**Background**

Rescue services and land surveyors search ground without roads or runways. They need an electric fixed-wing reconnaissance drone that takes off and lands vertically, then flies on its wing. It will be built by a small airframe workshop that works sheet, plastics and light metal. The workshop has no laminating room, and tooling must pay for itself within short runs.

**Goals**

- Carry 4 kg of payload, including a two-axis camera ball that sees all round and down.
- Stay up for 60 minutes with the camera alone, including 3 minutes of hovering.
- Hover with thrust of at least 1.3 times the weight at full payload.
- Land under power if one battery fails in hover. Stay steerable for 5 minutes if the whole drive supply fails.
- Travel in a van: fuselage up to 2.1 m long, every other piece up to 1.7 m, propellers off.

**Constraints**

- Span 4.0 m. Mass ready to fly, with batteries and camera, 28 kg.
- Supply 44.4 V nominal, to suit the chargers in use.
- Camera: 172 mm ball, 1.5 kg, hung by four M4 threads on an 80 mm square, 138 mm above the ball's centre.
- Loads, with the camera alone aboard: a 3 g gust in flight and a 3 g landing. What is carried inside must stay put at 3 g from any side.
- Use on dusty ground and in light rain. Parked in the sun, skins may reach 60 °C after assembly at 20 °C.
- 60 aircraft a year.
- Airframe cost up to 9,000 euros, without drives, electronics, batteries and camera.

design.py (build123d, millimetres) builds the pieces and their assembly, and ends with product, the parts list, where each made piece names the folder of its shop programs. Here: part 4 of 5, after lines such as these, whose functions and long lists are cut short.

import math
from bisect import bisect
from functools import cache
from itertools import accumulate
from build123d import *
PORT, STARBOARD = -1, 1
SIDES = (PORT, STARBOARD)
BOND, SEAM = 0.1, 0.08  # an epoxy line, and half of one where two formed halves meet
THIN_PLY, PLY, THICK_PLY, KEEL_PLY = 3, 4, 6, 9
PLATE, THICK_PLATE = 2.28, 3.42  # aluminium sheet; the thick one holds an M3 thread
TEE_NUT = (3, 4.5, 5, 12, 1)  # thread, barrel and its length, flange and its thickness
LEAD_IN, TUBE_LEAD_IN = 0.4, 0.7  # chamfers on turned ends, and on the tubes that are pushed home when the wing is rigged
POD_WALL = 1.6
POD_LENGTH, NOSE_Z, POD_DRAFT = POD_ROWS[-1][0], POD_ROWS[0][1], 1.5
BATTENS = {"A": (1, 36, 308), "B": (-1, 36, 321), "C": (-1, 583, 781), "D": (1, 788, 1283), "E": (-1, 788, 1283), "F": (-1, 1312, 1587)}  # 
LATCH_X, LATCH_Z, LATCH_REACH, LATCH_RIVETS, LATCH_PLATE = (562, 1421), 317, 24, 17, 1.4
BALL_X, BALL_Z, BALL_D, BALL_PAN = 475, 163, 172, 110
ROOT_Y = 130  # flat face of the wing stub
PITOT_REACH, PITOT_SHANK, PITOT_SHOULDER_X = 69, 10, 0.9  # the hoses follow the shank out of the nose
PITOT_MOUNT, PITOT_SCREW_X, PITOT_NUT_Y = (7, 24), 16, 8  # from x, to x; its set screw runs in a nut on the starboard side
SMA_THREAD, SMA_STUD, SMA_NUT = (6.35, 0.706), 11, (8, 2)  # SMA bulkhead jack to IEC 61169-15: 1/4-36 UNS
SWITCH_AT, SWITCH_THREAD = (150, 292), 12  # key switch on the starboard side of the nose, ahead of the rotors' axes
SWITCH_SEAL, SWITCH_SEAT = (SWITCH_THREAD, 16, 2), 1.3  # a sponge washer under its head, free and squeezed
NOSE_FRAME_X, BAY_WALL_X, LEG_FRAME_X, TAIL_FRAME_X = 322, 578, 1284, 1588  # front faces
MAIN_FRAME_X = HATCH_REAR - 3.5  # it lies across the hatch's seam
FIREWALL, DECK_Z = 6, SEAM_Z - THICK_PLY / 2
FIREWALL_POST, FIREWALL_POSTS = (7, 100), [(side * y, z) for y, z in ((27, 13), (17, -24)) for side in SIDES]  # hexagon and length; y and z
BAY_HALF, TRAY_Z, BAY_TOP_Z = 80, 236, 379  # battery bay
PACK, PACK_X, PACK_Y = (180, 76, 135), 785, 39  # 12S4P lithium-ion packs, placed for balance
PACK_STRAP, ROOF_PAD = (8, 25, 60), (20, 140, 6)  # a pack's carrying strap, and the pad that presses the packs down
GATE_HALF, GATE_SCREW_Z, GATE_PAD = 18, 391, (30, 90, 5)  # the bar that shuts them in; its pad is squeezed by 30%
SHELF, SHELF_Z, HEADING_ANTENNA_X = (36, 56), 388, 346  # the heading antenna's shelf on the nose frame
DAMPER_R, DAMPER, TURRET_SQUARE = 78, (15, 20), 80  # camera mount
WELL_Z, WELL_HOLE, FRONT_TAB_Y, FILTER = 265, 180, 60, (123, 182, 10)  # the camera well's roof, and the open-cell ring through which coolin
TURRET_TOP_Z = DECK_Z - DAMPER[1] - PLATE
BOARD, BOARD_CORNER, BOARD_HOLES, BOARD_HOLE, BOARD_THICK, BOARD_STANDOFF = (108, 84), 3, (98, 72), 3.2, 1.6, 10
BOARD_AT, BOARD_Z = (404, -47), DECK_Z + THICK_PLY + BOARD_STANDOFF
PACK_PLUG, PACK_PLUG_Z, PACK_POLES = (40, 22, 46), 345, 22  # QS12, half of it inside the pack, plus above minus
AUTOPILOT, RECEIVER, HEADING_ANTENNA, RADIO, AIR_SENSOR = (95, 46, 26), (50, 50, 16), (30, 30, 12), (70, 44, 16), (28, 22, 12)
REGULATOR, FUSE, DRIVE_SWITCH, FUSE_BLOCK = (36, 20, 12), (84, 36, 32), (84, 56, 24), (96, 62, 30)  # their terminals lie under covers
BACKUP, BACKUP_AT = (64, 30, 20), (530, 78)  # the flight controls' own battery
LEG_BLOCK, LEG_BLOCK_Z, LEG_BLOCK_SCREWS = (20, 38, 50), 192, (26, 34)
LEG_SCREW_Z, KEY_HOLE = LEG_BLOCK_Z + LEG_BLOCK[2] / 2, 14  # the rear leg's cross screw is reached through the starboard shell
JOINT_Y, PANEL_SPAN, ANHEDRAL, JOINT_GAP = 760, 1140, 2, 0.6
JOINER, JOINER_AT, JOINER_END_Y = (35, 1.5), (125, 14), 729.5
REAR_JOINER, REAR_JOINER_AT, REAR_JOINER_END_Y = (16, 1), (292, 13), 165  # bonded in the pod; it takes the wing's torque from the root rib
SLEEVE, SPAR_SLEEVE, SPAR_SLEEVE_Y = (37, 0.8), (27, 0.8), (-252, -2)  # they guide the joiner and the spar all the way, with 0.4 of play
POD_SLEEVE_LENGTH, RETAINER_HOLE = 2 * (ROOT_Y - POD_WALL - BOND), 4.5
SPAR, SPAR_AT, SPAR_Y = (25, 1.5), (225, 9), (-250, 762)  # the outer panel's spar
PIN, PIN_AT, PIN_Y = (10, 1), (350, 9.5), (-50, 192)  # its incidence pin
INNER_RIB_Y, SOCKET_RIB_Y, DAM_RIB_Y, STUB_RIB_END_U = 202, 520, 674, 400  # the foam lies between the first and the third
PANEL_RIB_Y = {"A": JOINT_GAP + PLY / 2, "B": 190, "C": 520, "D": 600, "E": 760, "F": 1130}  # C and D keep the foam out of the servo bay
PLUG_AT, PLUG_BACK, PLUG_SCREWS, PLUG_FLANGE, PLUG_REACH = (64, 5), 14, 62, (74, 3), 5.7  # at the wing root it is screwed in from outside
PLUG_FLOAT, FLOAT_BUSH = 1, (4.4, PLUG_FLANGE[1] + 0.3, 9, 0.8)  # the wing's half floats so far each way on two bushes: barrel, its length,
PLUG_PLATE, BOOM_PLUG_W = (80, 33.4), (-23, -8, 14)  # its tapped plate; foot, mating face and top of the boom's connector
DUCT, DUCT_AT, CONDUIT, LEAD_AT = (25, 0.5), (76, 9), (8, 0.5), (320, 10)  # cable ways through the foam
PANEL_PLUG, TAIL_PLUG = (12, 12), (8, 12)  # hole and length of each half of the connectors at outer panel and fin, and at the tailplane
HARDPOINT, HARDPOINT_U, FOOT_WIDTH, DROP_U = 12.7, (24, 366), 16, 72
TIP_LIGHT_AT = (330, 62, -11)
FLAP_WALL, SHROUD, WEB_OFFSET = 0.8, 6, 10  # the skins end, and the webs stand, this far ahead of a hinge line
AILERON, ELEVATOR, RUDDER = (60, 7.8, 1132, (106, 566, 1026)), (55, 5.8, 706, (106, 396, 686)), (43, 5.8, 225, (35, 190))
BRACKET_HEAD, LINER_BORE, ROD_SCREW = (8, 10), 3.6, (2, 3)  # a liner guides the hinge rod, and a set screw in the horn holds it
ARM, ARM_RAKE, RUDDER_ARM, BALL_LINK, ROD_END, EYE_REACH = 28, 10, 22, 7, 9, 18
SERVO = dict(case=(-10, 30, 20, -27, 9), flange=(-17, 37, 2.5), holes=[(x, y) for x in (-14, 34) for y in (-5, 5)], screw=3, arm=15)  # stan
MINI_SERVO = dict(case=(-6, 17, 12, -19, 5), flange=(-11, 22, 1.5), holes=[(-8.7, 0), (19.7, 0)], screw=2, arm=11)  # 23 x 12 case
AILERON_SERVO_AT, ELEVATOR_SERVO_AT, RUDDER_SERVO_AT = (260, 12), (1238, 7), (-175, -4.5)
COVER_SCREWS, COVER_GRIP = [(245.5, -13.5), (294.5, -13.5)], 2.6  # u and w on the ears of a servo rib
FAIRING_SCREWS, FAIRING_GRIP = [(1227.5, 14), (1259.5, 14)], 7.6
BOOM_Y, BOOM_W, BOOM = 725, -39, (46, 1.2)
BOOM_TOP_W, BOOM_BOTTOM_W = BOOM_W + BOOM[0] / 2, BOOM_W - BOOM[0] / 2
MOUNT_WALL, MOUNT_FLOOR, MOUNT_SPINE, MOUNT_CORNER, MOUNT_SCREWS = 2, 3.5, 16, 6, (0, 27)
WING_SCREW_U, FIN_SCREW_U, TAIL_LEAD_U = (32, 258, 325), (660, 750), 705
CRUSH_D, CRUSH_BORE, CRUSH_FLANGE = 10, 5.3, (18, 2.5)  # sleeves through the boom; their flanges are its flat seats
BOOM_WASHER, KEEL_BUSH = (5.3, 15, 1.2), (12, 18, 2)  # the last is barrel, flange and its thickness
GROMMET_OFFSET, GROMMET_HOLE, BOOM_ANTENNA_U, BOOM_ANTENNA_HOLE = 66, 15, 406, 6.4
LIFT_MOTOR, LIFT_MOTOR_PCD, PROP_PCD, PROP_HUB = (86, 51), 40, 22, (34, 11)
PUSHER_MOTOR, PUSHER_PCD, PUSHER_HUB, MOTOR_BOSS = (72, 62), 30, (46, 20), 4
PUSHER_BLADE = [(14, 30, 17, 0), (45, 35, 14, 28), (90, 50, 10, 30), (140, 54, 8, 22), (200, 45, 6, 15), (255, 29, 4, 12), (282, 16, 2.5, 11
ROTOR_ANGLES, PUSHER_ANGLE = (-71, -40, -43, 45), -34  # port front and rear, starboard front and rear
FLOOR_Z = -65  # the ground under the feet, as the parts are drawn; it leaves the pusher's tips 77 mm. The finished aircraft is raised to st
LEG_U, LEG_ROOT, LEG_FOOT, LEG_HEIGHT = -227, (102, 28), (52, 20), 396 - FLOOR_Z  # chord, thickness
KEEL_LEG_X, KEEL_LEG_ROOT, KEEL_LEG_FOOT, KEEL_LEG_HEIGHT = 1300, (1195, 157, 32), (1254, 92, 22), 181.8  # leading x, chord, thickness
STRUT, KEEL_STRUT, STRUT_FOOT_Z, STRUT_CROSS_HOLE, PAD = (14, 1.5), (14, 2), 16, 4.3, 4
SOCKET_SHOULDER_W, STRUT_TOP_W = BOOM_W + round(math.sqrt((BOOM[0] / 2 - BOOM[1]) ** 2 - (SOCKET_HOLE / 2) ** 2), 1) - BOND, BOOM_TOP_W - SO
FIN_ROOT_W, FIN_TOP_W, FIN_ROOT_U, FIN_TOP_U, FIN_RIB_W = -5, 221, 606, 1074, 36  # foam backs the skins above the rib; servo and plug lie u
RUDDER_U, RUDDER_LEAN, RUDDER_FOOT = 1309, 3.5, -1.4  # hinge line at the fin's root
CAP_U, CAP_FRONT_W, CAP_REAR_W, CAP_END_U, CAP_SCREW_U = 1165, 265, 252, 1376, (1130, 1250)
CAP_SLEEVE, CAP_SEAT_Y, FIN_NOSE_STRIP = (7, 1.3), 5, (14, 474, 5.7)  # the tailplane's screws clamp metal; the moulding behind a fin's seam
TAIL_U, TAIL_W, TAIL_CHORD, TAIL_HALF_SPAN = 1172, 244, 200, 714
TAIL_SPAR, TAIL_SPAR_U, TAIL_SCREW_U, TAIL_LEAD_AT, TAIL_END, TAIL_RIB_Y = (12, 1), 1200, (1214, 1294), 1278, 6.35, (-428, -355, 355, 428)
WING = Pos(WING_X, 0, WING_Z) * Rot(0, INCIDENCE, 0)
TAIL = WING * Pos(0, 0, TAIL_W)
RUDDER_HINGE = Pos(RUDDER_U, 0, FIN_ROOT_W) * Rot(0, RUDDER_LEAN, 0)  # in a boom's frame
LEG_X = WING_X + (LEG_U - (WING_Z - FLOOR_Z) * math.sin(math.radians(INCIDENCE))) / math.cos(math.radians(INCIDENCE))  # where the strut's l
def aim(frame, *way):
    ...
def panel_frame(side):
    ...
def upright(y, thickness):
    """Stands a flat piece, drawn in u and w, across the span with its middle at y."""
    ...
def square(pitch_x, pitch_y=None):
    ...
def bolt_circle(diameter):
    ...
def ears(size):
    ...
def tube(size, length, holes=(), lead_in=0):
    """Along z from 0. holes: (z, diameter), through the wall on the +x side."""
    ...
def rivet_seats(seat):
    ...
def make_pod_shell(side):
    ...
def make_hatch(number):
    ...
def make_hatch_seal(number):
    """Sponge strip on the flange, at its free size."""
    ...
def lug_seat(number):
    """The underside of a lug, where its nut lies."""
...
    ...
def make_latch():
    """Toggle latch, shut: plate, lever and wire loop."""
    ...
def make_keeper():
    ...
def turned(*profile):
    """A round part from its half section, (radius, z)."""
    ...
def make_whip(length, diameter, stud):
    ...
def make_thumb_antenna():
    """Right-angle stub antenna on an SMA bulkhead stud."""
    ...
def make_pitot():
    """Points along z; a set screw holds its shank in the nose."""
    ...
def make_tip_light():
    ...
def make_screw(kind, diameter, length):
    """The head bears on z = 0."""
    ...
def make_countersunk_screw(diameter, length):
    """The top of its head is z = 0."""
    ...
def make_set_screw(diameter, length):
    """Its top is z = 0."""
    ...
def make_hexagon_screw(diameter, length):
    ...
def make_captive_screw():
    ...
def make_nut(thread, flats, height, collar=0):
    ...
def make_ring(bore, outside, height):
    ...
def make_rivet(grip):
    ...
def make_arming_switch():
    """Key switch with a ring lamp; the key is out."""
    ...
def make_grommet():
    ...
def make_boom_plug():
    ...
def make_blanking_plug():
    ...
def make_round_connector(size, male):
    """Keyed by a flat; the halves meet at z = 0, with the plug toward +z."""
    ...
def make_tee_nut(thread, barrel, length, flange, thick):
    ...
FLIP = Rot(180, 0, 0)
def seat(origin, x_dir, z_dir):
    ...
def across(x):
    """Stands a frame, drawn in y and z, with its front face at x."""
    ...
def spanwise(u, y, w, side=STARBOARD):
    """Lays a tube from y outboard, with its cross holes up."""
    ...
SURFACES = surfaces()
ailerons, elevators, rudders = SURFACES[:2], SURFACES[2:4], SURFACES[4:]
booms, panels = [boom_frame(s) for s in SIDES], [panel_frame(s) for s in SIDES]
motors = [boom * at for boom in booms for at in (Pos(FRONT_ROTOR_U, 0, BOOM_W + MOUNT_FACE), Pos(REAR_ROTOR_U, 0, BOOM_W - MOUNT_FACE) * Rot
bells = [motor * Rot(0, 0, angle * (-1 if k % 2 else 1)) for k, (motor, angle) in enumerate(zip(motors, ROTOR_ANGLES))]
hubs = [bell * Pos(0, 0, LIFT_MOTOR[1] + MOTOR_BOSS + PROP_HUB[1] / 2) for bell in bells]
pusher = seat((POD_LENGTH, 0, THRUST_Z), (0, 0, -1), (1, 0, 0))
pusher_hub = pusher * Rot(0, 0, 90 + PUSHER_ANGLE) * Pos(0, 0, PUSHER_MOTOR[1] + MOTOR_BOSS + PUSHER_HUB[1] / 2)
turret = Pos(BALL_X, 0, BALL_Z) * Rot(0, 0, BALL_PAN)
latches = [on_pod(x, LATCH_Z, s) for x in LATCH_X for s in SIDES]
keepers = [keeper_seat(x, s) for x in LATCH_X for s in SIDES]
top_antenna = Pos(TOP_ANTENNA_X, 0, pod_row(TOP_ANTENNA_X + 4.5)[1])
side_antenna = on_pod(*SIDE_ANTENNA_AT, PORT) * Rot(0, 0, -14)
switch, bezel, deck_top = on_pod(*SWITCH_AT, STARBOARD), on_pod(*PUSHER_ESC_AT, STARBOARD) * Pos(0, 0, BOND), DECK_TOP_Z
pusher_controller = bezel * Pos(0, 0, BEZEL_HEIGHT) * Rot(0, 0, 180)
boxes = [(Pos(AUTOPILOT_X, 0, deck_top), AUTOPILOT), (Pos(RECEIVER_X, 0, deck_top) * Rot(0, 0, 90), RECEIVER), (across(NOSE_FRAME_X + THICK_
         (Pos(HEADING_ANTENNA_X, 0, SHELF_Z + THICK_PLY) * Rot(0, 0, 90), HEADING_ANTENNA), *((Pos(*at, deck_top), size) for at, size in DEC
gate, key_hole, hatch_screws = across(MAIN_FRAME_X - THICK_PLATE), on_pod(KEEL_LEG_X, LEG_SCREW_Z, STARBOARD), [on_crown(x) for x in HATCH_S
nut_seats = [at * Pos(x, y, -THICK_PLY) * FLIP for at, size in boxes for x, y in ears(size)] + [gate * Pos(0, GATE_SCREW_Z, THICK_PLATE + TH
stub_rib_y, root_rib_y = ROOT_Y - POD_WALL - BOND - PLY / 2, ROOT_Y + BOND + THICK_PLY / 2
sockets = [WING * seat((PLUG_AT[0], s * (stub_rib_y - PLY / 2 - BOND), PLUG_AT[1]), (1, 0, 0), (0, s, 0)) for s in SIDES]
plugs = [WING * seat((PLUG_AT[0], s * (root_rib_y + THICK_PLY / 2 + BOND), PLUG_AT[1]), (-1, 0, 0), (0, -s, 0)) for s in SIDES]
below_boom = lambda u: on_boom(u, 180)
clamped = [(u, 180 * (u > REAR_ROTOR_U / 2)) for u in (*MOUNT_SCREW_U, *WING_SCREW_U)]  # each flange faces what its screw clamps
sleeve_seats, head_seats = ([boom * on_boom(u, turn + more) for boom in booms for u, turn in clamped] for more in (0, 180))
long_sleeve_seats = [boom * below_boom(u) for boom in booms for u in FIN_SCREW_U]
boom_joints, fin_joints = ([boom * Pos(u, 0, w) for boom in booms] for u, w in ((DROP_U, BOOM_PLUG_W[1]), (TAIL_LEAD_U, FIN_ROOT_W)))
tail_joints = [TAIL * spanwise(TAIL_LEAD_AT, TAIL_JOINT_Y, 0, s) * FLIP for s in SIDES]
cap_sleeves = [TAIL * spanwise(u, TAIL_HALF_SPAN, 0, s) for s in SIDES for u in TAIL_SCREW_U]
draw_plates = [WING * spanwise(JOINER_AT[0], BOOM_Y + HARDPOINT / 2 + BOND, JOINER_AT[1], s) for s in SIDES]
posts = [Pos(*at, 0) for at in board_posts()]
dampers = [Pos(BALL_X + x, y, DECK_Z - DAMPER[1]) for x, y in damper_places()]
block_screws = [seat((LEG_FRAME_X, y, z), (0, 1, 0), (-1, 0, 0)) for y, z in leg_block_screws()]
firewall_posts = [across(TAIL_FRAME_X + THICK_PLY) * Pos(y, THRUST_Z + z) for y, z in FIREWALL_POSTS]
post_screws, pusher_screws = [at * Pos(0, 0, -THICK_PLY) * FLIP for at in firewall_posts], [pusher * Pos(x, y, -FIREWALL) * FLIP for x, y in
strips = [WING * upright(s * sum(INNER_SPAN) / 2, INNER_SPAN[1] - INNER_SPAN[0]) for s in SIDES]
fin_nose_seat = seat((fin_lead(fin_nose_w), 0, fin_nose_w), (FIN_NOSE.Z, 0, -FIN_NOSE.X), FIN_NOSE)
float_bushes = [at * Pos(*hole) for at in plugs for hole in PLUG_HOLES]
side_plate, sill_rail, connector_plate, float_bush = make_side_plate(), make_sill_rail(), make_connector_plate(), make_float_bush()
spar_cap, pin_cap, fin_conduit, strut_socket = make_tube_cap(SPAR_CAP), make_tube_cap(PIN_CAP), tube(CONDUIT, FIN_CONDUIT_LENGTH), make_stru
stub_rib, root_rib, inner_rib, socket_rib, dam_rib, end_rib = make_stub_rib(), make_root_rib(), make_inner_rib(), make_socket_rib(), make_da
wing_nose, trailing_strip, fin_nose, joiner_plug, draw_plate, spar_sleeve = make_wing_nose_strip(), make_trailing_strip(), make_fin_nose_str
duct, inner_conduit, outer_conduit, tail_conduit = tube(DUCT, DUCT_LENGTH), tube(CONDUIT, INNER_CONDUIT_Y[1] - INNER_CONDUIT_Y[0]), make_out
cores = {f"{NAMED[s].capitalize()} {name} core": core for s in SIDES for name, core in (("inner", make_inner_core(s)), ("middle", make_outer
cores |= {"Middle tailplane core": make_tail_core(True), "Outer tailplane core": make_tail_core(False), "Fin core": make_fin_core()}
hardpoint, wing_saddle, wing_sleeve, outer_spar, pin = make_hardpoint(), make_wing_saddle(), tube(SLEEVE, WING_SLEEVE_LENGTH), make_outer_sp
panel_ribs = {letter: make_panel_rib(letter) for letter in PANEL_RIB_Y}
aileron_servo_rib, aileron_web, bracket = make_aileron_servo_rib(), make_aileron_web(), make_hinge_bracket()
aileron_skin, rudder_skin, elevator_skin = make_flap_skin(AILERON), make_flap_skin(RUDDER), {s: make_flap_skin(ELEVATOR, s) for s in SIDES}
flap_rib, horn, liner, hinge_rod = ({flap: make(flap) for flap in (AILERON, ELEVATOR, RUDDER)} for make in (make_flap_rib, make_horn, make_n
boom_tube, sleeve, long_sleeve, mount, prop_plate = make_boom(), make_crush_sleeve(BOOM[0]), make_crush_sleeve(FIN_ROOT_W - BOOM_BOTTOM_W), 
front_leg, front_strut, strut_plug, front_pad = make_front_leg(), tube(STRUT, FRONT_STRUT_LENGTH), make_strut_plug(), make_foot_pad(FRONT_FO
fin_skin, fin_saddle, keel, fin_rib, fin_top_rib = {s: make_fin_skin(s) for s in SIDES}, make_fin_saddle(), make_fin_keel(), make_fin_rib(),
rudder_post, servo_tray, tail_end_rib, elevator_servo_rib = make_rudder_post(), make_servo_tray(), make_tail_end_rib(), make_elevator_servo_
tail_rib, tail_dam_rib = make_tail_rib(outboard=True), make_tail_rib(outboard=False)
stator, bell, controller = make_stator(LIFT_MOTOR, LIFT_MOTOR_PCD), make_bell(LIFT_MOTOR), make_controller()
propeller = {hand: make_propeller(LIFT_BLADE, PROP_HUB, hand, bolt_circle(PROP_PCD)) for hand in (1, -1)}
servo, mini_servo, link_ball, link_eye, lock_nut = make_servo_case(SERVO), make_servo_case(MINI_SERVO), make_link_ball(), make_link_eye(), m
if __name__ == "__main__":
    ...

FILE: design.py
    arms = make_servo_arm(SERVO, ARM), make_servo_arm(MINI_SERVO, ARM), make_servo_arm(MINI_SERVO, RUDDER_ARM, RUDDER_FOOT - BOND - RUDDER_SERVO_AT[1] + MINI_SERVO["arm"])
    pushrod = {f.flap: turned((0, 0), (1.5, 0), (1.5, -f.rod_length), (0, -f.rod_length)) for f in SURFACES}
    pack, pack_plug, latch, keeper, rivet, damper = make_pack(), make_pack_plug(), make_latch(), make_keeper(), make_rivet(3), make_ring(4, *DAMPER)
    socket, plug = (make_connector(PLUG_BACK, PLUG_REACH, male, flanged=True) for male in (False, True))
    boom_plug, boom_socket = (make_connector(abs(w - BOOM_PLUG_W[1]), 0, male, play=-0.04) for w, male in ((BOOM_PLUG_W[0], True), (BOOM_PLUG_W[2], False)))

    round_socket, round_plug, tail_socket, tail_plug = (make_round_connector(size, male) for size in (PANEL_PLUG, TAIL_PLUG) for male in (False, True))
    standoff, firewall_post, antenna_nut, washer = make_nut(3, 5.5, BOARD_STANDOFF), make_nut(4, *FIREWALL_POST), make_nut(SMA_THREAD[0], *SMA_NUT), make_ring(4.3, 9, 0.8)
    grommet, end_plug, boom_antenna, tip_light, strut_washer, boom_washer = make_grommet(), make_boom_plug(), make_whip(31, 8, 5), make_tip_light(), make_ring(5.3, 10, 1), make_ring(*BOOM_WASHER)
    screw, countersunk, unit_nut, keel_bush, cap_sleeve = cache(make_screw), cache(make_countersunk_screw), make_tee_nut(*TEE_NUT), make_keel_bush(), tube(CAP_SLEEVE, CAP_SLEEVE_LENGTH)
    rod_screw, hexagon_screw = make_set_screw(*ROD_SCREW), make_hexagon_screw(5, 60)

    assembly = Compound(children=[
        make_pod_shell(PORT),  # Port pod shell-1
        make_pod_shell(STARBOARD),  # Starboard pod shell-1
        make_hatch(0),  # Front hatch-1
        make_hatch(1),  # Rear hatch-1
        make_hatch_seal(0),  # Front hatch seal-1
        make_hatch_seal(1),  # Rear hatch seal-1
        make_hatch_flange(0),  # Hatch lip-1
        make_hatch_flange(1),  # Rear hatch flange-1
        across(HATCH_ARCH_X) * make_hatch_arch(),  # Hatch arch-1
        *[at * sill_rail for at in (Pos(0, 0, deck_top + KEEL_PLY) * FLIP, Pos(0, 0, deck_top))],  # Sill rail
        *[lug_seat(number) * lock_nut for number in (0, 1)],  # Hatch nut
        *[at * screw("button", 3, 10) for at in hatch_screws],  # Hatch screw
        upright(0, KEEL_PLY) * make_seam_batten("A"),  # Seam batten A-1
        upright(0, KEEL_PLY) * make_seam_batten("B"),  # Seam batten B-1
        upright(0, KEEL_PLY) * make_seam_batten("C"),  # Seam batten C-1
        upright(0, KEEL_PLY) * make_seam_batten("D"),  # Seam batten D-1
        upright(0, KEEL_PLY) * make_seam_batten("E"),  # Seam batten E-1
        upright(0, KEEL_PLY) * make_seam_batten("F"),  # Seam batten F-1
        across(NOSE_FRAME_X) * make_nose_frame(),  # Nose frame-1
        across(BAY_WALL_X) * make_bay_wall(),  # Bay wall-1
        across(MAIN_FRAME_X) * make_main_frame(),  # Main frame-1
        across(LEG_FRAME_X) * make_leg_frame(),  # Leg frame-1
        across(TAIL_FRAME_X) * make_tail_frame(),  # Tail frame-1
        across(POD_LENGTH - FIREWALL) * make_firewall(),  # Firewall-1
        *[at * firewall_post for at in firewall_posts],  # Firewall post
        *[at * washer for at in post_screws],  # Post washer
        *[at * Pos(0, 0, 0.8) * screw("cap", 4, 16) for at in post_screws],  # Post screw
        *[at * Pos(0, 0, FIREWALL_POST[1] + FIREWALL - 0.04) * countersunk(4, 16) for at in firewall_posts],  # Firewall screw
        Pos(0, 0, DECK_Z) * make_front_deck(),  # Front deck-1
        Pos(0, 0, WELL_Z) * make_well_roof(),  # Well roof-1
        Pos(BALL_X, 0, WELL_Z + (PLY - FILTER[2]) / 2) * make_air_filter(),  # Air filter-1
        Pos(0, 0, DECK_Z) * make_rear_deck(),  # Rear deck-1
        Pos(0, 0, SHELF_Z) * make_antenna_shelf(),  # Antenna shelf-1
        *[upright(s * (BAY_HALF + BOND + PLY / 2), PLY) * side_plate for s in SIDES],  # Side plate
        Pos(0, 0, TRAY_Z) * make_battery_tray(),  # Battery tray-1
        across(STOP_X) * make_battery_stop(),  # Battery stop-1
        Pos(0, 0, BAY_TOP_Z) * make_battery_roof(),  # Battery roof-1
        Pos(STOP_X - BOND, 0, BAY_TOP_Z - ROOF_PAD[2]) * make_roof_pad(),  # Roof pad-1
        gate * make_battery_gate(),  # Battery gate-1
        gate * Pos(0, PACK_MIDDLE_Z, THICK_PLATE) * make_gate_pad(),  # Gate pad-1
        gate * Pos(0, GATE_SCREW_Z) * FLIP * make_captive_screw(),  # Gate screw-1
        *[WING * upright(s * stub_rib_y, PLY) * stub_rib for s in SIDES],  # Stub rib
        WING * spanwise(JOINER_AT[0], -POD_SLEEVE_LENGTH / 2, JOINER_AT[1]) * tube(SLEEVE, POD_SLEEVE_LENGTH),  # Pod sleeve-1
        make_leg_block(),  # Leg block-1
        Pos(KEEL_LEG_X, 0, FLOOR_Z + STRUT_FOOT_Z) * make_keel_strut(),  # Rear strut-1
        Pos(0, 0, FLOOR_Z) * make_keel_leg(),  # Rear leg-1
        Pos(0, 0, FLOOR_Z) * make_foot_pad(KEEL_LEG_FOOT),  # Rear foot pad-1
        *[at * washer for at in block_screws],  # Leg block washer
        *[at * Pos(0, 0, 0.8) * screw("cap", 4, 16) for at in block_screws],  # Leg block screw
        spanwise(KEEL_LEG_X, LEG_BLOCK[1] / 2, LEG_SCREW_Z) * screw("cap", 4, 35),  # Strut cross screw-1
        key_hole * make_blanking_plug(),  # Blanking plug-1
        *[Pos(PACK_X + PACK[0] / 2, s * PACK_Y, TRAY_Z + PLY) * pack for s in SIDES],  # Battery pack
        *[Pos(PACK_X, s * PACK_Y, PACK_PLUG_Z) * pack_plug for s in SIDES],  # Battery plug
        Pos(*BOARD_AT, BOARD_Z) * make_power_board(),  # Power board-1
        *[Pos(0, 0, deck_top) * at * standoff for at in posts],  # Standoff
        *[Pos(0, 0, DECK_Z) * at * FLIP * screw("cap", 3, 10) for at in posts],  # Standoff screw
        *[Pos(0, 0, BOARD_Z + BOARD_THICK) * at * screw("cap", 3, 6) for at in posts],  # Board screw
        boxes[0][0] * make_box(AUTOPILOT, 4),  # Autopilot-1
        boxes[1][0] * make_box(RECEIVER),  # Satellite receiver-1
        boxes[2][0] * make_box(RADIO, 3),  # Radio-1
        boxes[3][0] * make_box(HEADING_ANTENNA),  # Heading antenna-1
        boxes[4][0] * make_box(AIR_SENSOR),  # Airspeed sensor-1
        boxes[5][0] * make_box(REGULATOR),  # Servo regulator-1
        boxes[6][0] * make_box(FUSE),  # Main fuse-1
        boxes[7][0] * make_box(DRIVE_SWITCH),  # Drive switch-1
        boxes[8][0] * make_box(FUSE_BLOCK),  # Fuse block-1
        boxes[9][0] * make_box(BACKUP),  # Back-up battery-1
        *[at * Pos(x, y, 3) * screw("cap", 3, 10) for at, size in boxes for x, y in ears(size)],  # Unit screw
        *[at * unit_nut for at in nut_seats],  # Unit nut
        *[at * socket for at in sockets],  # Wing socket
        *[at * plug for at in plugs],  # Wing plug
        *[at * Pos(0, 0, -THICK_PLATE) * connector_plate for at in sockets + plugs],  # Connector plate
        *[at * Pos(*hole, PLUG_FLANGE[1] - 0.04) * countersunk(3, 8) for at in sockets for hole in PLUG_HOLES],  # Connector screw
        *[at * float_bush for at in float_bushes],  # Float bush
        *[at * Pos(0, 0, FLOAT_BUSH[1] + FLOAT_BUSH[3]) * screw("cap", 3, 8) for at in float_bushes],  # Float screw
        make_pitot_mount(),  # Pitot mount-1
        Pos(PITOT_SHOULDER_X, 0, NOSE_Z) * Rot(0, -90, 0) * make_pitot(),  # Pitot tube-1
        spanwise(PITOT_SCREW_X, PITOT_SHANK / 2 + 12, NOSE_Z) * make_set_screw(3, 12),  # Pitot screw-1
        spanwise(PITOT_SCREW_X, PITOT_NUT_Y, NOSE_Z) * Rot(0, 0, 30) * lock_nut,  # Pitot nut-1
        top_antenna * make_whip(85, 9, SMA_STUD),  # Top antenna-1
        side_antenna * make_thumb_antenna(),  # Side antenna-1
        *[at * Pos(0, 0, -depth) * FLIP * antenna_nut for at, depth in ((top_antenna, POD_WALL + 0.75), (side_antenna, POD_WALL + 0.15))],  # Antenna nut
        switch * Pos(0, 0, SWITCH_SEAT) * make_arming_switch(),  # Arming switch-1
        switch * Pos(0, 0, SWITCH_SEAT) * FLIP * make_ring(*SWITCH_SEAL),  # Switch seal-1
        switch * Pos(0, 0, -POD_WALL - 1) * FLIP * make_nut(SWITCH_THREAD, 18, 6),  # Switch nut-1
        *[at * latch for at in latches],  # Hatch latch
        *[at * keeper for at in keepers],  # Latch keeper
        *[hole * Pos(0, 0, LATCH_PLATE) * rivet for at in latches + keepers for hole in rivet_seats(at)],  # Latch rivet

        Pos(BALL_X, 0, TURRET_TOP_Z) * make_camera_plate(),  # Camera plate-1
        *[at * damper for at in dampers],  # Camera damper
        *[at * Pos(0, 0, -PLATE) * FLIP * screw("cap", 4, 8) for at in dampers],  # Lower damper screw
        *[at * Pos(0, 0, DAMPER[1] + THICK_PLY) * screw("button", 4, 12) for at in dampers],  # Upper damper screw
        *[Pos(BALL_X + x, y, TURRET_TOP_Z + PLATE) * screw("cap", 4, 10) for x, y in square(TURRET_SQUARE)],  # Turret screw
        Pos(BALL_X, 0, BALL_Z) * make_turret_base(),  # Turret base-1
        turret * make_turret_yoke(),  # Turret yoke-1
        turret * make_turret_ball(),  # Camera ball-1
        turret * across(LENS_X - 5) * Pos(LENSES[0][0], LENS_Z) * make_rod(LENSES[0][1], 3),  # Daylight window-1
        turret * across(LENS_X - 5) * Pos(LENSES[1][0], LENS_Z) * make_rod(LENSES[1][1], 3),  # Thermal window-1

        pusher * make_stator(PUSHER_MOTOR, PUSHER_PCD, False),  # Pusher stator-1
        pusher * Rot(0, 0, 90 + PUSHER_ANGLE) * make_bell(PUSHER_MOTOR, PUSHER_HUB[1] + 16),  # Pusher bell-1
        *[at * washer for at in pusher_screws],  # Pusher washer
        *[at * Pos(0, 0, 0.8) * screw("cap", 4, 12) for at in pusher_screws],  # Pusher screw
        bezel * make_controller_bezel(),  # Controller bezel-1
        pusher_controller * controller,  # Pusher controller-1
        *[pusher_controller * Pos(*at, 1.5) * screw("tapping", 2.9, 9.5) for at in ESC_SCREWS],  # Pusher controller screw
        pusher_hub * FLIP * make_propeller(PUSHER_BLADE, PUSHER_HUB, -1),  # Pusher propeller-1
        pusher_hub * Pos(0, 0, PUSHER_HUB[1] / 2) * make_ring(10.5, 30, 2.5),  # Propeller washer-1
        pusher_hub * Pos(0, 0, PUSHER_HUB[1] / 2 + 2.5) * make_nut(10, 16, 8.4, 3),  # Propeller nut-1

        WING * spanwise(JOINER_AT[0], -JOINER_END_Y, JOINER_AT[1]) * make_joiner(),  # Main joiner-1
        WING * spanwise(REAR_JOINER_AT[0], -REAR_JOINER_END_Y, REAR_JOINER_AT[1]) * tube(REAR_JOINER, 2 * REAR_JOINER_END_Y, lead_in=LEAD_IN),  # Rear joiner-1
        *[at * FLIP * joiner_plug for at in draw_plates],  # Joiner plug
        WING * make_inner_skin(1, PORT),  # Port inner upper skin-1
        WING * make_inner_skin(-1, PORT),  # Port inner lower skin-1
        WING * make_inner_skin(1, STARBOARD),  # Starboard inner upper skin-1
        WING * make_inner_skin(-1, STARBOARD),  # Starboard inner lower skin-1
        *[WING * spanwise(JOINER_AT[0], ROOT_Y + BOND, JOINER_AT[1], s) * wing_sleeve for s in SIDES],  # Wing sleeve
        *[at * wing_nose for at in strips],  # Wing nose strip
        *[at * trailing_strip for at in strips],  # Trailing strip
        WING * cores["Port inner core"],  # Port inner core-1
        WING * cores["Starboard inner core"],  # Starboard inner core-1
        *[WING * spanwise(DUCT_AT[0], INNER_CONDUIT_Y[0], DUCT_AT[1], s) * duct for s in SIDES],  # Power duct
        *[WING * spanwise(LEAD_AT[0], INNER_CONDUIT_Y[0], LEAD_AT[1], s) * inner_conduit for s in SIDES],  # Inner conduit
        *[panel_frame(s) * spanwise(SPAR_AT[0], SPAR_SLEEVE_Y[0], SPAR_AT[1], s) * spar_sleeve for s in SIDES],  # Spar sleeve
        *[panel_frame(s) * spanwise(SPAR_AT[0], y, SPAR_AT[1], s) * spar_cap for s in SIDES for y in (SPAR_SLEEVE_Y[0] - BOND - THIN_PLY, SPAR_Y[1] + BOND)],  # Spar cap
        *[WING * upright(s * root_rib_y, THICK_PLY) * root_rib for s in SIDES],  # Root rib
        *[WING * upright(s * INNER_RIB_Y, PLY) * inner_rib for s in SIDES],  # Inner rib
        *[WING * upright(s * SOCKET_RIB_Y, PLY) * socket_rib for s in SIDES],  # Socket rib
        *[WING * upright(s * DAM_RIB_Y, PLY) * dam_rib for s in SIDES],  # Dam rib
        *[WING * upright(s * END_RIB_Y, PLY) * end_rib for s in SIDES],  # End rib
        *[boom * upright(0, HARDPOINT) * hardpoint for boom in booms],  # Boom hardpoint
        *[boom * wing_saddle for boom in booms],  # Wing saddle
        *[at * draw_plate for at in draw_plates],  # Draw plate
        *[at * Pos(0, 0, THICK_PLATE) * screw("cap", 5, 25) for at in draw_plates],  # Joiner screw
        *[boom * Pos(RETAINER_SEAT[0], 0, RETAINER_SEAT[1]) * screw("button", 4, 16) for boom in booms],  # Spar screw

        panels[0] * make_outer_skin(1, PORT),  # Port outer upper skin-1
        panels[0] * make_outer_skin(-1, PORT),  # Port outer lower skin-1
        panels[1] * make_outer_skin(1, STARBOARD),  # Starboard outer upper skin-1
        panels[1] * make_outer_skin(-1, STARBOARD),  # Starboard outer lower skin-1
        panels[0] * cores["Port middle core"],  # Port middle core-1
        panels[0] * cores["Port outer core"],  # Port outer core-1
        panels[1] * cores["Starboard middle core"],  # Starboard middle core-1
        panels[1] * cores["Starboard outer core"],  # Starboard outer core-1
        *[panel_frame(s) * spanwise(LEAD_AT[0], OUTER_CONDUIT_Y[0], LEAD_AT[1], s) * Rot(0, 0, -90 * s) * outer_conduit for s in SIDES],  # Outer conduit
        *[panel_frame(s) * spanwise(SPAR_AT[0], SPAR_Y[0], SPAR_AT[1], s) * outer_spar for s in SIDES],  # Outer spar
        *[panel_frame(s) * spanwise(PIN_AT[0], PIN_Y[0], PIN_AT[1], s) * pin for s in SIDES],  # Incidence pin
        *[panel_frame(s) * spanwise(PIN_AT[0], PIN_Y[1] + BOND, PIN_AT[1], s) * pin_cap for s in SIDES],  # Pin cap
        *[panel_frame(s) * upright(s * PANEL_RIB_Y["A"], PLY) * panel_ribs["A"] for s in SIDES],  # Panel rib A
        *[panel_frame(s) * upright(s * PANEL_RIB_Y["B"], PLY) * panel_ribs["B"] for s in SIDES],  # Panel rib B
        *[panel_frame(s) * upright(s * PANEL_RIB_Y["C"], PLY) * panel_ribs["C"] for s in SIDES],  # Panel rib C
        *[panel_frame(s) * upright(s * PANEL_RIB_Y["D"], PLY) * panel_ribs["D"] for s in SIDES],  # Panel rib D
        *[panel_frame(s) * upright(s * PANEL_RIB_Y["E"], PLY) * panel_ribs["E"] for s in SIDES],  # Panel rib E
        *[panel_frame(s) * upright(s * PANEL_RIB_Y["F"], PLY) * panel_ribs["F"] for s in SIDES],  # Panel rib F
        *[panel_frame(s) * upright(s * AILERON_RIB_Y, THICK_PLATE) * aileron_servo_rib for s in SIDES],  # Aileron servo rib
        *[panel_frame(s) * seat((WEB_U - PLY * (s > 0), 0, 0), (0, s, 0), (s, 0, 0)) * aileron_web for s in SIDES],  # Aileron web
        panels[0] * make_wing_tip(PORT),  # Port wing tip-1
        panels[1] * make_wing_tip(STARBOARD),  # Starboard wing tip-1
        *[panel_frame(s) * Pos(TIP_LIGHT_AT[0], s * (PANEL_SPAN + TIP_LIGHT_AT[1]), TIP_LIGHT_AT[2] - 3) * tip_light for s in SIDES],  # Tip light
        panels[0] * make_servo_cover(PORT),  # Port servo cover-1
        panels[1] * make_servo_cover(STARBOARD),  # Starboard servo cover-1
        *[panel_frame(s) * spanwise(u, COVER_SEAT_Y, w, s) * FLIP * screw("cap", 3, 6) for s in SIDES for u, w in COVER_SCREWS],  # Cover screw
        *[panel_frame(s) * spanwise(LEAD_AT[0], 0, LEAD_AT[1], s) * round_socket for s in SIDES],  # Panel socket
        *[panel_frame(s) * spanwise(LEAD_AT[0], 0, LEAD_AT[1], s) * round_plug for s in SIDES],  # Panel plug

        *[at * aileron_skin for f in ailerons for at in f.skins],  # Aileron skin
        *[at * elevator_skin[PORT] for at in (elevators[0].frame, elevators[1].frame * FLIP)],  # Left elevator skin
        *[at * elevator_skin[STARBOARD] for at in (elevators[0].frame * FLIP, elevators[1].frame)],  # Right elevator skin
        *[at * rudder_skin for f in rudders for at in f.skins],  # Rudder skin
        *[at * flap_rib[AILERON] for f in ailerons for at in f.ribs],  # Aileron rib
        *[at * flap_rib[ELEVATOR] for f in elevators for at in f.ribs],  # Elevator rib
        *[at * flap_rib[RUDDER] for f in rudders for at in f.ribs],  # Rudder rib
        *[f.horn * horn[AILERON] for f in ailerons],  # Aileron horn
        *[f.horn * horn[ELEVATOR] for f in elevators],  # Elevator horn
        *[f.horn * horn[RUDDER] for f in rudders],  # Rudder horn
        *[f.hinge_rod * hinge_rod[AILERON] for f in ailerons],  # Aileron hinge rod
        *[f.hinge_rod * hinge_rod[ELEVATOR] for f in elevators],  # Elevator hinge rod
        *[f.hinge_rod * hinge_rod[RUDDER] for f in rudders],  # Rudder hinge rod
        *[f.rod_screw * rod_screw for f in SURFACES],  # Hinge rod screw
        *[at * liner[AILERON] for f in ailerons for at in f.liners],  # Aileron nose liner
        *[at * liner[ELEVATOR] for f in elevators for at in f.liners],  # Elevator nose liner
        *[at * liner[RUDDER] for f in rudders for at in f.liners],  # Rudder nose liner
        *[at * bracket for f in SURFACES for at in f.brackets],  # Hinge bracket
        *[f.servo_seat * servo for f in ailerons],  # Aileron servo
        *[f.servo_seat * mini_servo for f in elevators],  # Elevator servo
        *[f.servo_seat * mini_servo for f in rudders],  # Rudder servo
        *[f.arm * arms[0] for f in ailerons],  # Aileron servo arm
        *[f.arm * arms[1] for f in elevators],  # Elevator servo arm
        *[f.arm * arms[2] for f in rudders],  # Rudder servo arm
        *[at * screw("cap", 3, 6) for f in ailerons for at in f.servo_screws],  # Aileron servo screw
        *[at * screw("cap", 2, 5) for f in elevators for at in f.servo_screws],  # Elevator servo screw
        *[at * screw("tapping", 2.2, 6.5) for f in rudders for at in f.servo_screws],  # Rudder servo screw
        *[f.rod * pushrod[AILERON] for f in ailerons],  # Aileron pushrod
        *[f.rod * pushrod[ELEVATOR] for f in elevators],  # Elevator pushrod
        *[f.rod * pushrod[RUDDER] for f in rudders],  # Rudder pushrod
        *[at * link_eye for f in SURFACES for at in f.eyes],  # Link eye
        *[at * Pos(EYE_REACH, 0, 0) * Rot(0, 90, 0) * Rot(0, 0, 30) * lock_nut for f in SURFACES for at in f.eyes],  # Link lock nut
        *[at * link_ball for f in SURFACES for at in f.balls],  # Link ball
        *[at * Pos(0, 0, BALL_LINK) * screw("cap", 3, 10) for f in SURFACES for at in f.balls],  # Link screw

        *[boom * boom_tube for boom in booms],  # Boom
        *[boom * Pos(u, 0, BOOM_W) * Rot(0, 90 * way, 0) * end_plug for boom in booms for u, way in zip(BOOM_U, SIDES)],  # Boom end plug
        *[at * FLIP * sleeve for at in sleeve_seats],  # Crush sleeve
        *[at * FLIP * long_sleeve for at in long_sleeve_seats],  # Long crush sleeve
        *[at * boom_washer for at in head_seats],  # Boom washer
        *[at * Pos(0, 0, BOOM_WASHER[2]) * screw("button", 5, 60) for at, (_, turn) in zip(head_seats, 2 * clamped) if not turn],  # Boom screw
        *[at * Pos(0, 0, BOOM_WASHER[2]) * hexagon_screw for at, (_, turn) in zip(head_seats, 2 * clamped) if turn],  # Rear mount screw
        *[at * boom_plug for at in boom_joints],  # Boom plug
        *[at * Rot(0, 180, 0) * boom_socket for at in boom_joints],  # Boom socket
        *[at * Pos(0, 0, CRUSH_FLANGE[1]) * screw("cap", 5, 70) for at in long_sleeve_seats],  # Fin screw
        *[boom * on_boom(u, turn) * grommet for boom in booms for u, turn in zip(GROMMET_U, (0, 180))],  # Grommet
        *[boom * at * controller for boom in booms for at in esc_seats()],  # Lift controller
        *[boom * at * Pos(x, y, 1.5) * screw("tapping", 2.9, 6.5) for boom in booms for at in esc_seats() for x, y in ESC_SCREWS],  # Controller screw
        *[boom * below_boom(BOOM_ANTENNA_U) * boom_antenna for boom in booms],  # Boom antenna
        *[at * FLIP * mount for at in motors],  # Motor mount
        *[at * stator for at in motors],  # Lift stator
        *[at * bell for at in bells],  # Lift bell
        *[at * Pos(x, y, -MOUNT_FLOOR) * FLIP * screw("cap", 4, 10) for at in motors for x, y in bolt_circle(LIFT_MOTOR_PCD)],  # Motor screw
        *[at * propeller[-1] for at in (hubs[0], hubs[3] * FLIP)],  # Clockwise propeller
        *[at * propeller[1] for at in (hubs[1] * FLIP, hubs[2])],  # Anticlockwise propeller
        *[at * Pos(0, 0, PROP_HUB[1] / 2) * prop_plate for at in hubs],  # Propeller plate
        *[at * Pos(x, y, PROP_HUB[1] / 2 + PLATE) * screw("cap", 3, 20) for at in hubs for x, y in bolt_circle(PROP_PCD)],  # Propeller screw
        *[Pos(LEG_X, s * BOOM_Y, FLOOR_Z) * front_leg for s in SIDES],  # Front leg
        *[Pos(LEG_X, s * BOOM_Y, FLOOR_Z) * front_pad for s in SIDES],  # Front foot pad
        *[boom * Pos(LEG_U, 0, LEG_FLOOR_W + STRUT_FOOT_Z) * front_strut for boom in booms],  # Front strut
        *[boom * Pos(LEG_U, 0, STRUT_TOP_W) * strut_plug for boom in booms],  # Strut plug
        *[boom * Pos(LEG_U, 0, BOOM_BOTTOM_W) * strut_socket for boom in booms],  # Strut socket

        *[boom * on_boom(LEG_U, 0) * strut_washer for boom in booms],  # Strut washer
        *[boom * on_boom(LEG_U, 0) * Pos(0, 0, 1) * screw("button", 5, 20) for boom in booms],  # Strut screw

        *[boom * fin_saddle for boom in booms],  # Fin saddle
        *[boom * fin_skin[PORT] for boom in booms],  # Left fin skin
        *[boom * fin_skin[STARBOARD] for boom in booms],  # Right fin skin
        *[boom * Pos(0, 0, FIN_ROOT_W) * keel for boom in booms],  # Fin keel
        *[boom * Pos(u, 0, FIN_ROOT_W + KEEL_PLY) * keel_bush for boom in booms for u in FIN_SCREW_U],  # Keel bush
        *[at * round_socket for at in fin_joints],  # Fin socket
        *[at * round_plug for at in fin_joints],  # Fin plug
        *[boom * fin_nose_seat * fin_nose for boom in booms],  # Fin nose strip
        *[boom * Pos(0, 0, FIN_RIB_W) * fin_rib for boom in booms],  # Fin rib
        *[boom * Pos(0, 0, FIN_TOP_W - PLY) * fin_top_rib for boom in booms],  # Fin top rib
        *[boom * Pos(TAIL_LEAD_AT, 0, FIN_RIB_W) * fin_conduit for boom in booms],  # Fin conduit
        *[boom * cores["Fin core"] for boom in booms],  # Fin core
        *[boom * RUDDER_HINGE * across(-WEB_OFFSET - PLY) * rudder_post for boom in booms],  # Rudder post
        *[boom * servo_tray for boom in booms],  # Servo tray
        booms[0] * make_fin_cap(PORT),  # Port fin cap-1
        booms[1] * make_fin_cap(STARBOARD),  # Starboard fin cap-1
        *[boom * Pos(u, 0, FIN_TOP_W - PLY) * FLIP * screw("tapping", 2.9, 13) for boom in booms for u in CAP_SCREW_U],  # Fin cap screw

        TAIL * make_tail_skin(1),  # Upper tailplane skin-1
        TAIL * make_tail_skin(-1),  # Lower tailplane skin-1
        TAIL * upright(0, 2 * TAIL_HALF_SPAN) * make_tail_nose_strip(),  # Tailplane nose strip-1
        TAIL * cores["Middle tailplane core"],  # Middle tailplane core-1
        *[TAIL * at * cores["Outer tailplane core"] for at in (FLIP, Pos())],  # Outer tailplane core
        *[TAIL * spanwise(TAIL_LEAD_AT, TAIL_CONDUIT_Y[0], 0, s) * tail_conduit for s in SIDES],  # Tail conduit
        TAIL * spanwise(TAIL_SPAR_U, -TAIL_HALF_SPAN, 0) * tube(TAIL_SPAR, 2 * TAIL_HALF_SPAN),  # Tailplane spar-1
        *[TAIL * upright(y, PLY) * tail_rib for y in TAIL_RIB_Y[::3]],  # Tailplane rib
        *[TAIL * upright(y, PLY) * tail_dam_rib for y in TAIL_RIB_Y[1:3]],  # Tailplane dam rib
        *[TAIL * upright(s * (TAIL_HALF_SPAN - TAIL_END / 2), TAIL_END) * tail_end_rib for s in SIDES],  # Tailplane end rib
        *[TAIL * upright(s * ELEVATOR_RIB_Y, PLATE) * elevator_servo_rib for s in SIDES],  # Elevator servo rib
        TAIL * across(TAIL_WEB_U - PLY) * make_elevator_web(),  # Elevator web-1
        TAIL * Pos(0, -TAIL_BAY_Y, 0) * make_servo_fairing(PORT),  # Port servo fairing-1
        TAIL * Pos(0, TAIL_BAY_Y, 0) * make_servo_fairing(STARBOARD),  # Starboard servo fairing-1
        *[TAIL * spanwise(u, FAIRING_SEAT_Y, w, s) * FLIP * screw("cap", 2, 10) for s in SIDES for u, w in FAIRING_SCREWS],  # Fairing screw
        *[at * tail_plug for at in tail_joints],  # Tail plug
        *[at * tail_socket for at in tail_joints],  # Tail socket
        *[at * cap_sleeve for at in cap_sleeves],  # Cap sleeve
        *[at * Pos(0, 0, CAP_SLEEVE_LENGTH) * washer for at in cap_sleeves],  # Tailplane washer
        *[at * Pos(0, 0, CAP_SLEEVE_LENGTH + 0.8) * screw("cap", 4, 25) for at in cap_sleeves],  # Tailplane screw
    ])
    assembly.children = [part.move(Pos(0, 0, -FLOOR_Z)) for part in assembly.children]  # raised onto its feet

    # ---------------------------------------------------------------- The product
    def copies(name, first, last=None):
        return [f"{name}-{k}" for k in range(first, (last or first) + 1)]

    def share(name, k, each=1):
        """The k-th lot (from 0) of so many copies."""
        return copies(name, k * each + 1, (k + 1) * each)

    def xyz(vector):
        return [round(v, 4) for v in vector]

    def spot(point):
        """A drawn point, raised with the aircraft."""
        return xyz(point - Vector(0, 0, FLOOR_Z))

    def put(names, way=None, travel=60):
        names = [names] if isinstance(names, str) else names
        return {"put": names, "from": xyz(way), "travel": travel} if way else {"put": names}

    def glued(name, *others):
        return [[name, other, "glue"] for other in others]

    def female(d, pitch, a, b):
        return {"male": False, "d": d, "pitch": pitch, "from": list(a), "to": list(b)}

    def out(frame):
        return aim(frame, 0, 0, 1)

    GREY, X, Y, Z = "#8a9092 paint", Vector(1, 0, 0), Vector(0, 1, 0), Vector(0, 0, 1)
    UP, AFT = out(WING), aim(WING, 1, 0, 0)
    made = {
        ("ASA", GREY): ["Port pod shell", "Starboard pod shell", "Front hatch", "Rear hatch", "Port outer upper skin", "Port outer lower skin", "Starboard outer upper skin",
                        "Starboard outer lower skin", "Aileron skin", "Left elevator skin", "Right elevator skin", "Left fin skin", "Right fin skin", "Controller bezel"],
        ("ASA", "black plastic"): ["Rudder skin"],
        ("PETG", GREY): ["Front leg", "Rear leg", "Wing saddle", "Fin saddle", "Port fin cap", "Starboard fin cap"],
        ("PETG", "black plastic"): ["Servo tray"],
        ("resin", GREY): ["Port wing tip", "Starboard wing tip", "Port servo fairing", "Starboard servo fairing"],
        ("resin", "black plastic"): ["Port servo cover", "Starboard servo cover", "Pitot mount", "Hatch lip", "Rear hatch flange"],
        ("plywood", "plywood"): ["Nose frame", "Bay wall", "Main frame", "Leg frame", "Tail frame", "Front deck", "Rear deck", "Antenna shelf", "Side plate", "Battery tray", "Battery stop",
                                 "Battery roof", "Well roof", "Sill rail", "Hatch arch", *(f"Seam batten {letter}" for letter in BATTENS), "Stub rib", "Root rib", "Inner rib",
                                 "Socket rib", "Dam rib", "End rib", *(f"Panel rib {letter}" for letter in PANEL_RIB_Y), "Aileron web", "Aileron rib", "Elevator rib", "Rudder rib",
                                 "Fin keel", "Fin rib", "Fin top rib", "Rudder post", "Tailplane rib", "Tailplane dam rib", "Elevator web", "Spar cap", "Pin cap"],
        ("spruce", GREY): ["Wing nose strip", "Tailplane nose strip"],
        ("spruce", "spruce"): ["Trailing strip", "Fin nose strip"],
        ("phenolic laminate", "dark grey plastic"): ["Hinge bracket", "Firewall"],
        ("foam", "black rubber"): ["Gate pad", "Roof pad", "Air filter", "Aileron nose liner", "Elevator nose liner", "Rudder nose liner"],
        ("PVC", "grey plastic"): ["Pod sleeve", "Wing sleeve", "Spar sleeve", "Power duct", "Inner conduit", "Outer conduit", "Fin conduit", "Tail conduit"],
        ("rubber EPDM", "black rubber"): ["Front foot pad", "Rear foot pad"],
        ("aluminium 6061-T6", "aluminium"): ["Battery gate", "Camera plate", "Leg block", "Boom hardpoint", "Aileron servo rib", "Elevator servo rib", "Tailplane end rib", "Strut plug",
                                             "Connector plate", "Joiner plug", "Draw plate", "Keel bush"],
        ("aluminium 6061-T6", GREY): ["Boom", "Port inner upper skin", "Port inner lower skin", "Starboard inner upper skin", "Starboard inner lower skin", "Upper tailplane skin",
                                      "Lower tailplane skin"],
        ("aluminium 6061-T6", "#a9adae paint"): ["Motor mount"],
        ("aluminium 6061-T6", "black paint"): ["Aileron horn", "Elevator horn", "Rudder horn", "Propeller plate"],
        ("aluminium 7075-T6", "aluminium"): ["Main joiner", "Rear joiner", "Outer spar", "Incidence pin", "Tailplane spar", "Front strut", "Rear strut", "Aileron hinge rod",
                                             "Elevator hinge rod", "Rudder hinge rod", "Cap sleeve", "Strut socket"],
        ("aluminium 7075-T6", GREY): ["Crush sleeve", "Long crush sleeve"],
        ("FR4", "green"): ["Power board"]}
    pieces = {name: {"folder": name.lower().replace(" ", "_"), "material": material, "finish": finish} for (material, finish), names in made.items() for name in names}

    standard = {  # every screw in a metal thread goes in with medium thread-locker, which is not listed under joins
        "ISO4762 M2x5": ["Elevator servo screw"], "ISO4762 M2x10": ["Fairing screw"], "ISO4762 M3x6": ["Board screw", "Aileron servo screw", "Cover screw"],
        "ISO4762 M3x8": ["Float screw"], "ISO4762 M3x10": ["Standoff screw", "Link screw", "Unit screw"], "ISO4762 M3x20": ["Propeller screw"], "ISO4762 M4x8": ["Lower damper screw"],
        "ISO4762 M4x10": ["Turret screw", "Motor screw"], "ISO4762 M4x12": ["Pusher screw"], "ISO4762 M4x16": ["Leg block screw", "Post screw"], "ISO4762 M4x25": ["Tailplane screw"],
        "ISO4762 M4x35": ["Strut cross screw"], "ISO4762 M5x25": ["Joiner screw"], "ISO4762 M5x70": ["Fin screw"], "ISO4017 M5x60": ["Rear mount screw"],
        "ISO7380 M4x12": ["Upper damper screw"], "ISO7380 M4x16": ["Spar screw"], "ISO7380 M5x20": ["Strut screw"], "ISO7380 M5x60": ["Boom screw"],
        "ISO10642 M3x8": ["Connector screw"], "ISO10642 M4x16": ["Firewall screw"], "ISO4026 M2x3": ["Hinge rod screw"], "ISO4026 M3x12": ["Pitot screw"],
        "TAPPING 2.2x6.5": ["Rudder servo screw"], "TAPPING 2.9x6.5": ["Controller screw"], "TAPPING 2.9x9.5": ["Pusher controller screw"], "TAPPING 2.9x13": ["Fin cap screw"],
        "ISO7089 M4": ["Leg block washer", "Post washer", "Pusher washer", "Tailplane washer"], "ISO7089 M5": ["Strut washer"],
        "ISO4032 M3": ["Link lock nut", "Pitot nut", "Hatch nut"], "ISO7040 M10": ["Propeller nut"], "ISO4035 M12x0.75": ["Switch nut"], "RIVET 3x3": ["Latch rivet"],
        **{f"ROD M3x{f.rod_length}": [f"{kind} pushrod"] for f, kind in zip(SURFACES[::2], ("Aileron", "Elevator", "Rudder"))}}
    pieces |= {name: {"bought": size} for size, names in standard.items() for name in names}

    def unit(bought, grams, finish="black plastic", material="ABS", **more):
        return {"bought": bought, "grams": grams, "finish": finish, "material": material, **more}

    black, alloy = "#17181b paint", "aluminium 6061-T6"  # motors, controllers and servo arms are sold black anodised
    lift_motor, pusher_motor = "brushless outrunner motor 8130, 140 rpm/V, 44 V 2800 W, 90 A peak, 5.2 N m continuous", "brushless outrunner motor 7245 with Hall index, 170 rpm/V, 44 V 3000 W"
    speed_controller = "speed controller 12S 120 A with finned lid, leads out of its back, CAN, set limits for driving and braking current, and propeller parking"
    camera, link = "camera gimbal with pan and tilt servo motors, daylight and thermal cameras, 12 V 20 W", "ball link M3"
    big_servo, small_servo = "digital servo 40 x 20, 7.4 V, 2.5 N m", "digital servo 23 x 12, 7.4 V, 0.9 N m"
    base_threads = lambda circle: [female(4, 0.7, (x, y, 0), (x, y, 7)) for x, y in bolt_circle(circle)]
    arm_thread = lambda size, length, depth=3: [female(3, 0.5, (length, 0, size["arm"] - depth), (length, 0, size["arm"]))]
    stud = lambda d, pitch, length: [{"male": True, "d": d, "pitch": pitch, "from": [0, 0, 0], "to": [0, 0, -length]}]
    insert = "4 power contacts of 90 A, 15 signal contacts of 5 A and one coaxial"
    small_socket, small_plug = (unit(f"keyed {half} 12 mm, 6 contacts of 5 A", 3, material="PA6") for half in ("socket", "plug"))
    bell_face, shaft_end = LIFT_MOTOR[1] + MOTOR_BOSS, PUSHER_MOTOR[1] + MOTOR_BOSS + PUSHER_HUB[1] + 16
    pieces |= {
        "Lift stator": unit(lift_motor, 520, black, alloy, threads=base_threads(LIFT_MOTOR_PCD)),
        "Lift bell": unit(lift_motor, 300, black, alloy, threads=[female(3, 0.5, (x, y, bell_face), (x, y, bell_face - 8)) for x, y in bolt_circle(PROP_PCD)]),
        "Pusher stator": unit(pusher_motor, 430, black, alloy, threads=base_threads(PUSHER_PCD)),
        "Pusher bell": unit(pusher_motor, 290, black, alloy, threads=[{"male": True, "d": 10, "pitch": 1.5, "from": [0, 0, shaft_end - 20], "to": [0, 0, shaft_end]}]),
        "Clockwise propeller": unit("carbon propeller 28 x 9.2 inch, clockwise", 95, "#1c1f24 plastic", "PA6-GF30"),
        "Anticlockwise propeller": unit("carbon propeller 28 x 9.2 inch, anticlockwise", 95, "#1c1f24 plastic", "PA6-GF30"),
        "Pusher propeller": unit("beech pusher propeller 23 x 13 inch", 135, "beech", "beech"),
        "Propeller washer": unit("large washer ISO 7093 M10", 12, "zinc steel", "mild steel S235"),
        "Lift controller": unit(speed_controller, 95, black, alloy), "Pusher controller": unit(speed_controller, 95, black, alloy),
        "Aileron servo": unit(big_servo, 62), "Aileron servo arm": unit(big_servo, 8, black, alloy, threads=arm_thread(SERVO, ARM)),
        "Elevator servo": unit(small_servo, 18), "Elevator servo arm": unit(small_servo, 3, black, alloy, threads=arm_thread(MINI_SERVO, ARM)),
        "Rudder servo": unit(small_servo, 18), "Rudder servo arm": unit(small_servo, 4, black, alloy, threads=arm_thread(MINI_SERVO, RUDDER_ARM, 14)),
        "Link eye": unit(link, 1, material="PA6-GF30", threads=[female(3, 0.5, (ROD_END - 2, 0, 0), (EYE_REACH, 0, 0))]), "Link ball": unit(link, 1, "brass", "brass C360"),
        "Turret base": unit(camera, 300, GREY, alloy, threads=[female(4, 0.7, (x, y, TURRET_TOP_Z - BALL_Z), (x, y, TURRET_TOP_Z - BALL_Z - 10)) for x, y in square(TURRET_SQUARE)]),
        "Turret yoke": unit(camera, 380, "#7c8183 paint", alloy), "Camera ball": unit(camera, 800, "#7c8183 paint", alloy),
        "Daylight window": unit(camera, 10, "#10161f plastic", "glass"), "Thermal window": unit(camera, 8, "#2a2233 plastic", "glass"),
        "Camera damper": unit("rubber bobbin mount 15 x 20, M4", 7, "black rubber", "silicone", threads=[female(4, 0.7, (0, 0, 0), (0, 0, 8)), female(4, 0.7, (0, 0, DAMPER[1]), (0, 0, DAMPER[1] - 8))]),
        "Battery pack": unit("lithium-ion battery pack 12S4P, 44.4 V 18 Ah, 180 A, 220 A for 10 s, takes 50 A back, with protection against over-current both ways, thermistor and carrying strap",
                             3600, "#27466e plastic", "PVC"),
        "Back-up battery": unit("back-up supply with a 2S lithium battery, 7.4 V 850 mAh, 15 A, with charger, protection, thermistor and a change-over that takes the rail only when it fails", 80),
        "Battery plug": unit("keyed anti-spark battery plug QS12 with signal pins, 250 A, 500 A peak", 50, "#c0281e plastic", "PA6"),
        "Main fuse": unit("MEGA fuse 350 A 58 V in a covered holder", 110, material="PA6-GF30 V0"),
        "Drive switch": unit("latching solid-state battery switch 70 V 350 A, 500 A peak, with precharge, current monitor, key and remote stop inputs and a fused 10 A output", 150, black, alloy),
        "Fuse block": unit("covered fuse block 58 V 450 A, five MIDI fuses of 80 A and a minus bar", 160, material="PA6-GF30 V0"),
        "Servo regulator": unit("switching regulator, 60 V in, 7.4 V 9 A out, 14 A peak", 30, black, alloy),
        "Arming switch": unit("key switch 12 mm with ring lamp, 24 V 1 A", 12, "stainless steel", "stainless steel 304", threads=stud(SWITCH_THREAD, 0.75, 12)),
        "Switch seal": unit("sponge rubber washer 12 x 16 x 2", 0.05, "black rubber", "foam"),
        "Gate screw": unit("captive thumb screw M3 x 10", 4, "stainless steel", "stainless steel 304", threads=stud(3, 0.5, 10)),
        "Hatch screw": unit("captive button head screw M3 x 10", 1, "stainless steel", "stainless steel 304", threads=stud(3, 0.5, 10)),
        "Front hatch seal": unit("half-round sponge rubber strip 6 x 3 x 1600", 5, "black rubber", "foam"), "Rear hatch seal": unit("half-round sponge rubber strip 6 x 3 x 1000", 3, "black rubber", "foam"),
        "Panel socket": small_socket, "Panel plug": small_plug, "Fin socket": small_socket, "Fin plug": small_plug,
        "Tail socket": unit("keyed socket 8 mm, 3 contacts of 3 A", 1, material="PA6"), "Tail plug": unit("keyed plug 8 mm, 3 contacts of 3 A", 1, material="PA6"),
        "Boom socket": unit(f"keyed right-angle cable socket, {insert}", 40, material="PBT-GF30 V0"), "Boom plug": unit(f"keyed panel plug, {insert}", 40, material="PBT-GF30 V0"),
        "Autopilot": unit("flight controller with inertial sensors, barometer, air-traffic receiver for two antennas, and a back-up supply input, 5 V 3 W", 110, "#d2691e plastic"),
        "Satellite receiver": unit("dual-antenna GNSS heading receiver, one antenna built in, 5 V 1.5 W", 45), "Heading antenna": unit("GNSS patch antenna", 20),
        "Radio": unit("data and video radio with remote stop output and a command link that its data lead can feed, 12 V 8 W", 95, black, alloy),
        "Airspeed sensor": unit("CAN airspeed sensor, 5 V 0.2 W", 10),
        "Wing socket": unit(f"blind-mating panel socket, {insert}", 45, material="PBT-GF30 V0"),
        "Wing plug": unit(f"blind-mating panel plug for float mounting, {insert}", 45, material="PBT-GF30 V0"),
        "Float bush": unit("collared float-mounting bush 4.4 x 3.3 for M3", 0.6, "stainless steel", "stainless steel 304"),
        "Pitot tube": unit("pitot-static tube 4 mm with 10 mm shank", 12, "stainless steel", "stainless steel 304"),
        "Top antenna": unit("rod antenna 900 MHz, SMA bulkhead", 14, "#8a9092 plastic", threads=stud(*SMA_THREAD, SMA_STUD)),
        "Side antenna": unit("right-angle stub antenna 2.4 GHz, SMA bulkhead", 12, "#c9cbcb plastic", threads=stud(*SMA_THREAD, SMA_STUD)),
        "Antenna nut": unit("SMA bulkhead nut 1/4-36 UNS", 0.4, "brass", "brass C360", threads=[female(*SMA_THREAD, (0, 0, 0), (0, 0, SMA_NUT[1]))]),
        "Boom antenna": unit("stub antenna 1090 MHz", 4, "#4c5052 plastic"), "Tip light": unit("LED position light, 7.4 V 1 W", 4, "#30343a plastic", "PC"),
        "Hatch latch": unit("over-centre toggle clip 50 mm", 8, "blackened steel", "stainless steel 304"), "Latch keeper": unit("keeper for a toggle clip", 3, "stainless steel", "stainless steel 304"),
        "Standoff": unit("hexagon standoff M3 x 10", 2, "brass", "brass C360", threads=[female(3, 0.5, (0, 0, 0), (0, 0, BOARD_STANDOFF))]),
        "Firewall post": unit("hexagon standoff M4 x 100", 10, "aluminium", alloy, threads=[female(4, 0.7, (0, 0, a), (0, 0, b)) for a, b in ((0, 12), (FIREWALL_POST[1], FIREWALL_POST[1] - 12))]),
        "Unit nut": unit("tee nut M3", 1, "zinc steel", "mild steel S235", threads=[female(3, 0.5, (0, 0, -TEE_NUT[2]), (0, 0, TEE_NUT[4]))]),
        "Boom washer": unit("large washer ISO 7093 M5", 1.4, "zinc steel", "mild steel S235"),
        "Blanking plug": unit("rubber blanking grommet 14", 1, "black rubber", "rubber EPDM"),
        "Grommet": unit("cable grommet 15 x 11", 1, "black rubber", "rubber EPDM"), "Boom end plug": unit("ribbed tube plug 46", 4, material="TPE"),
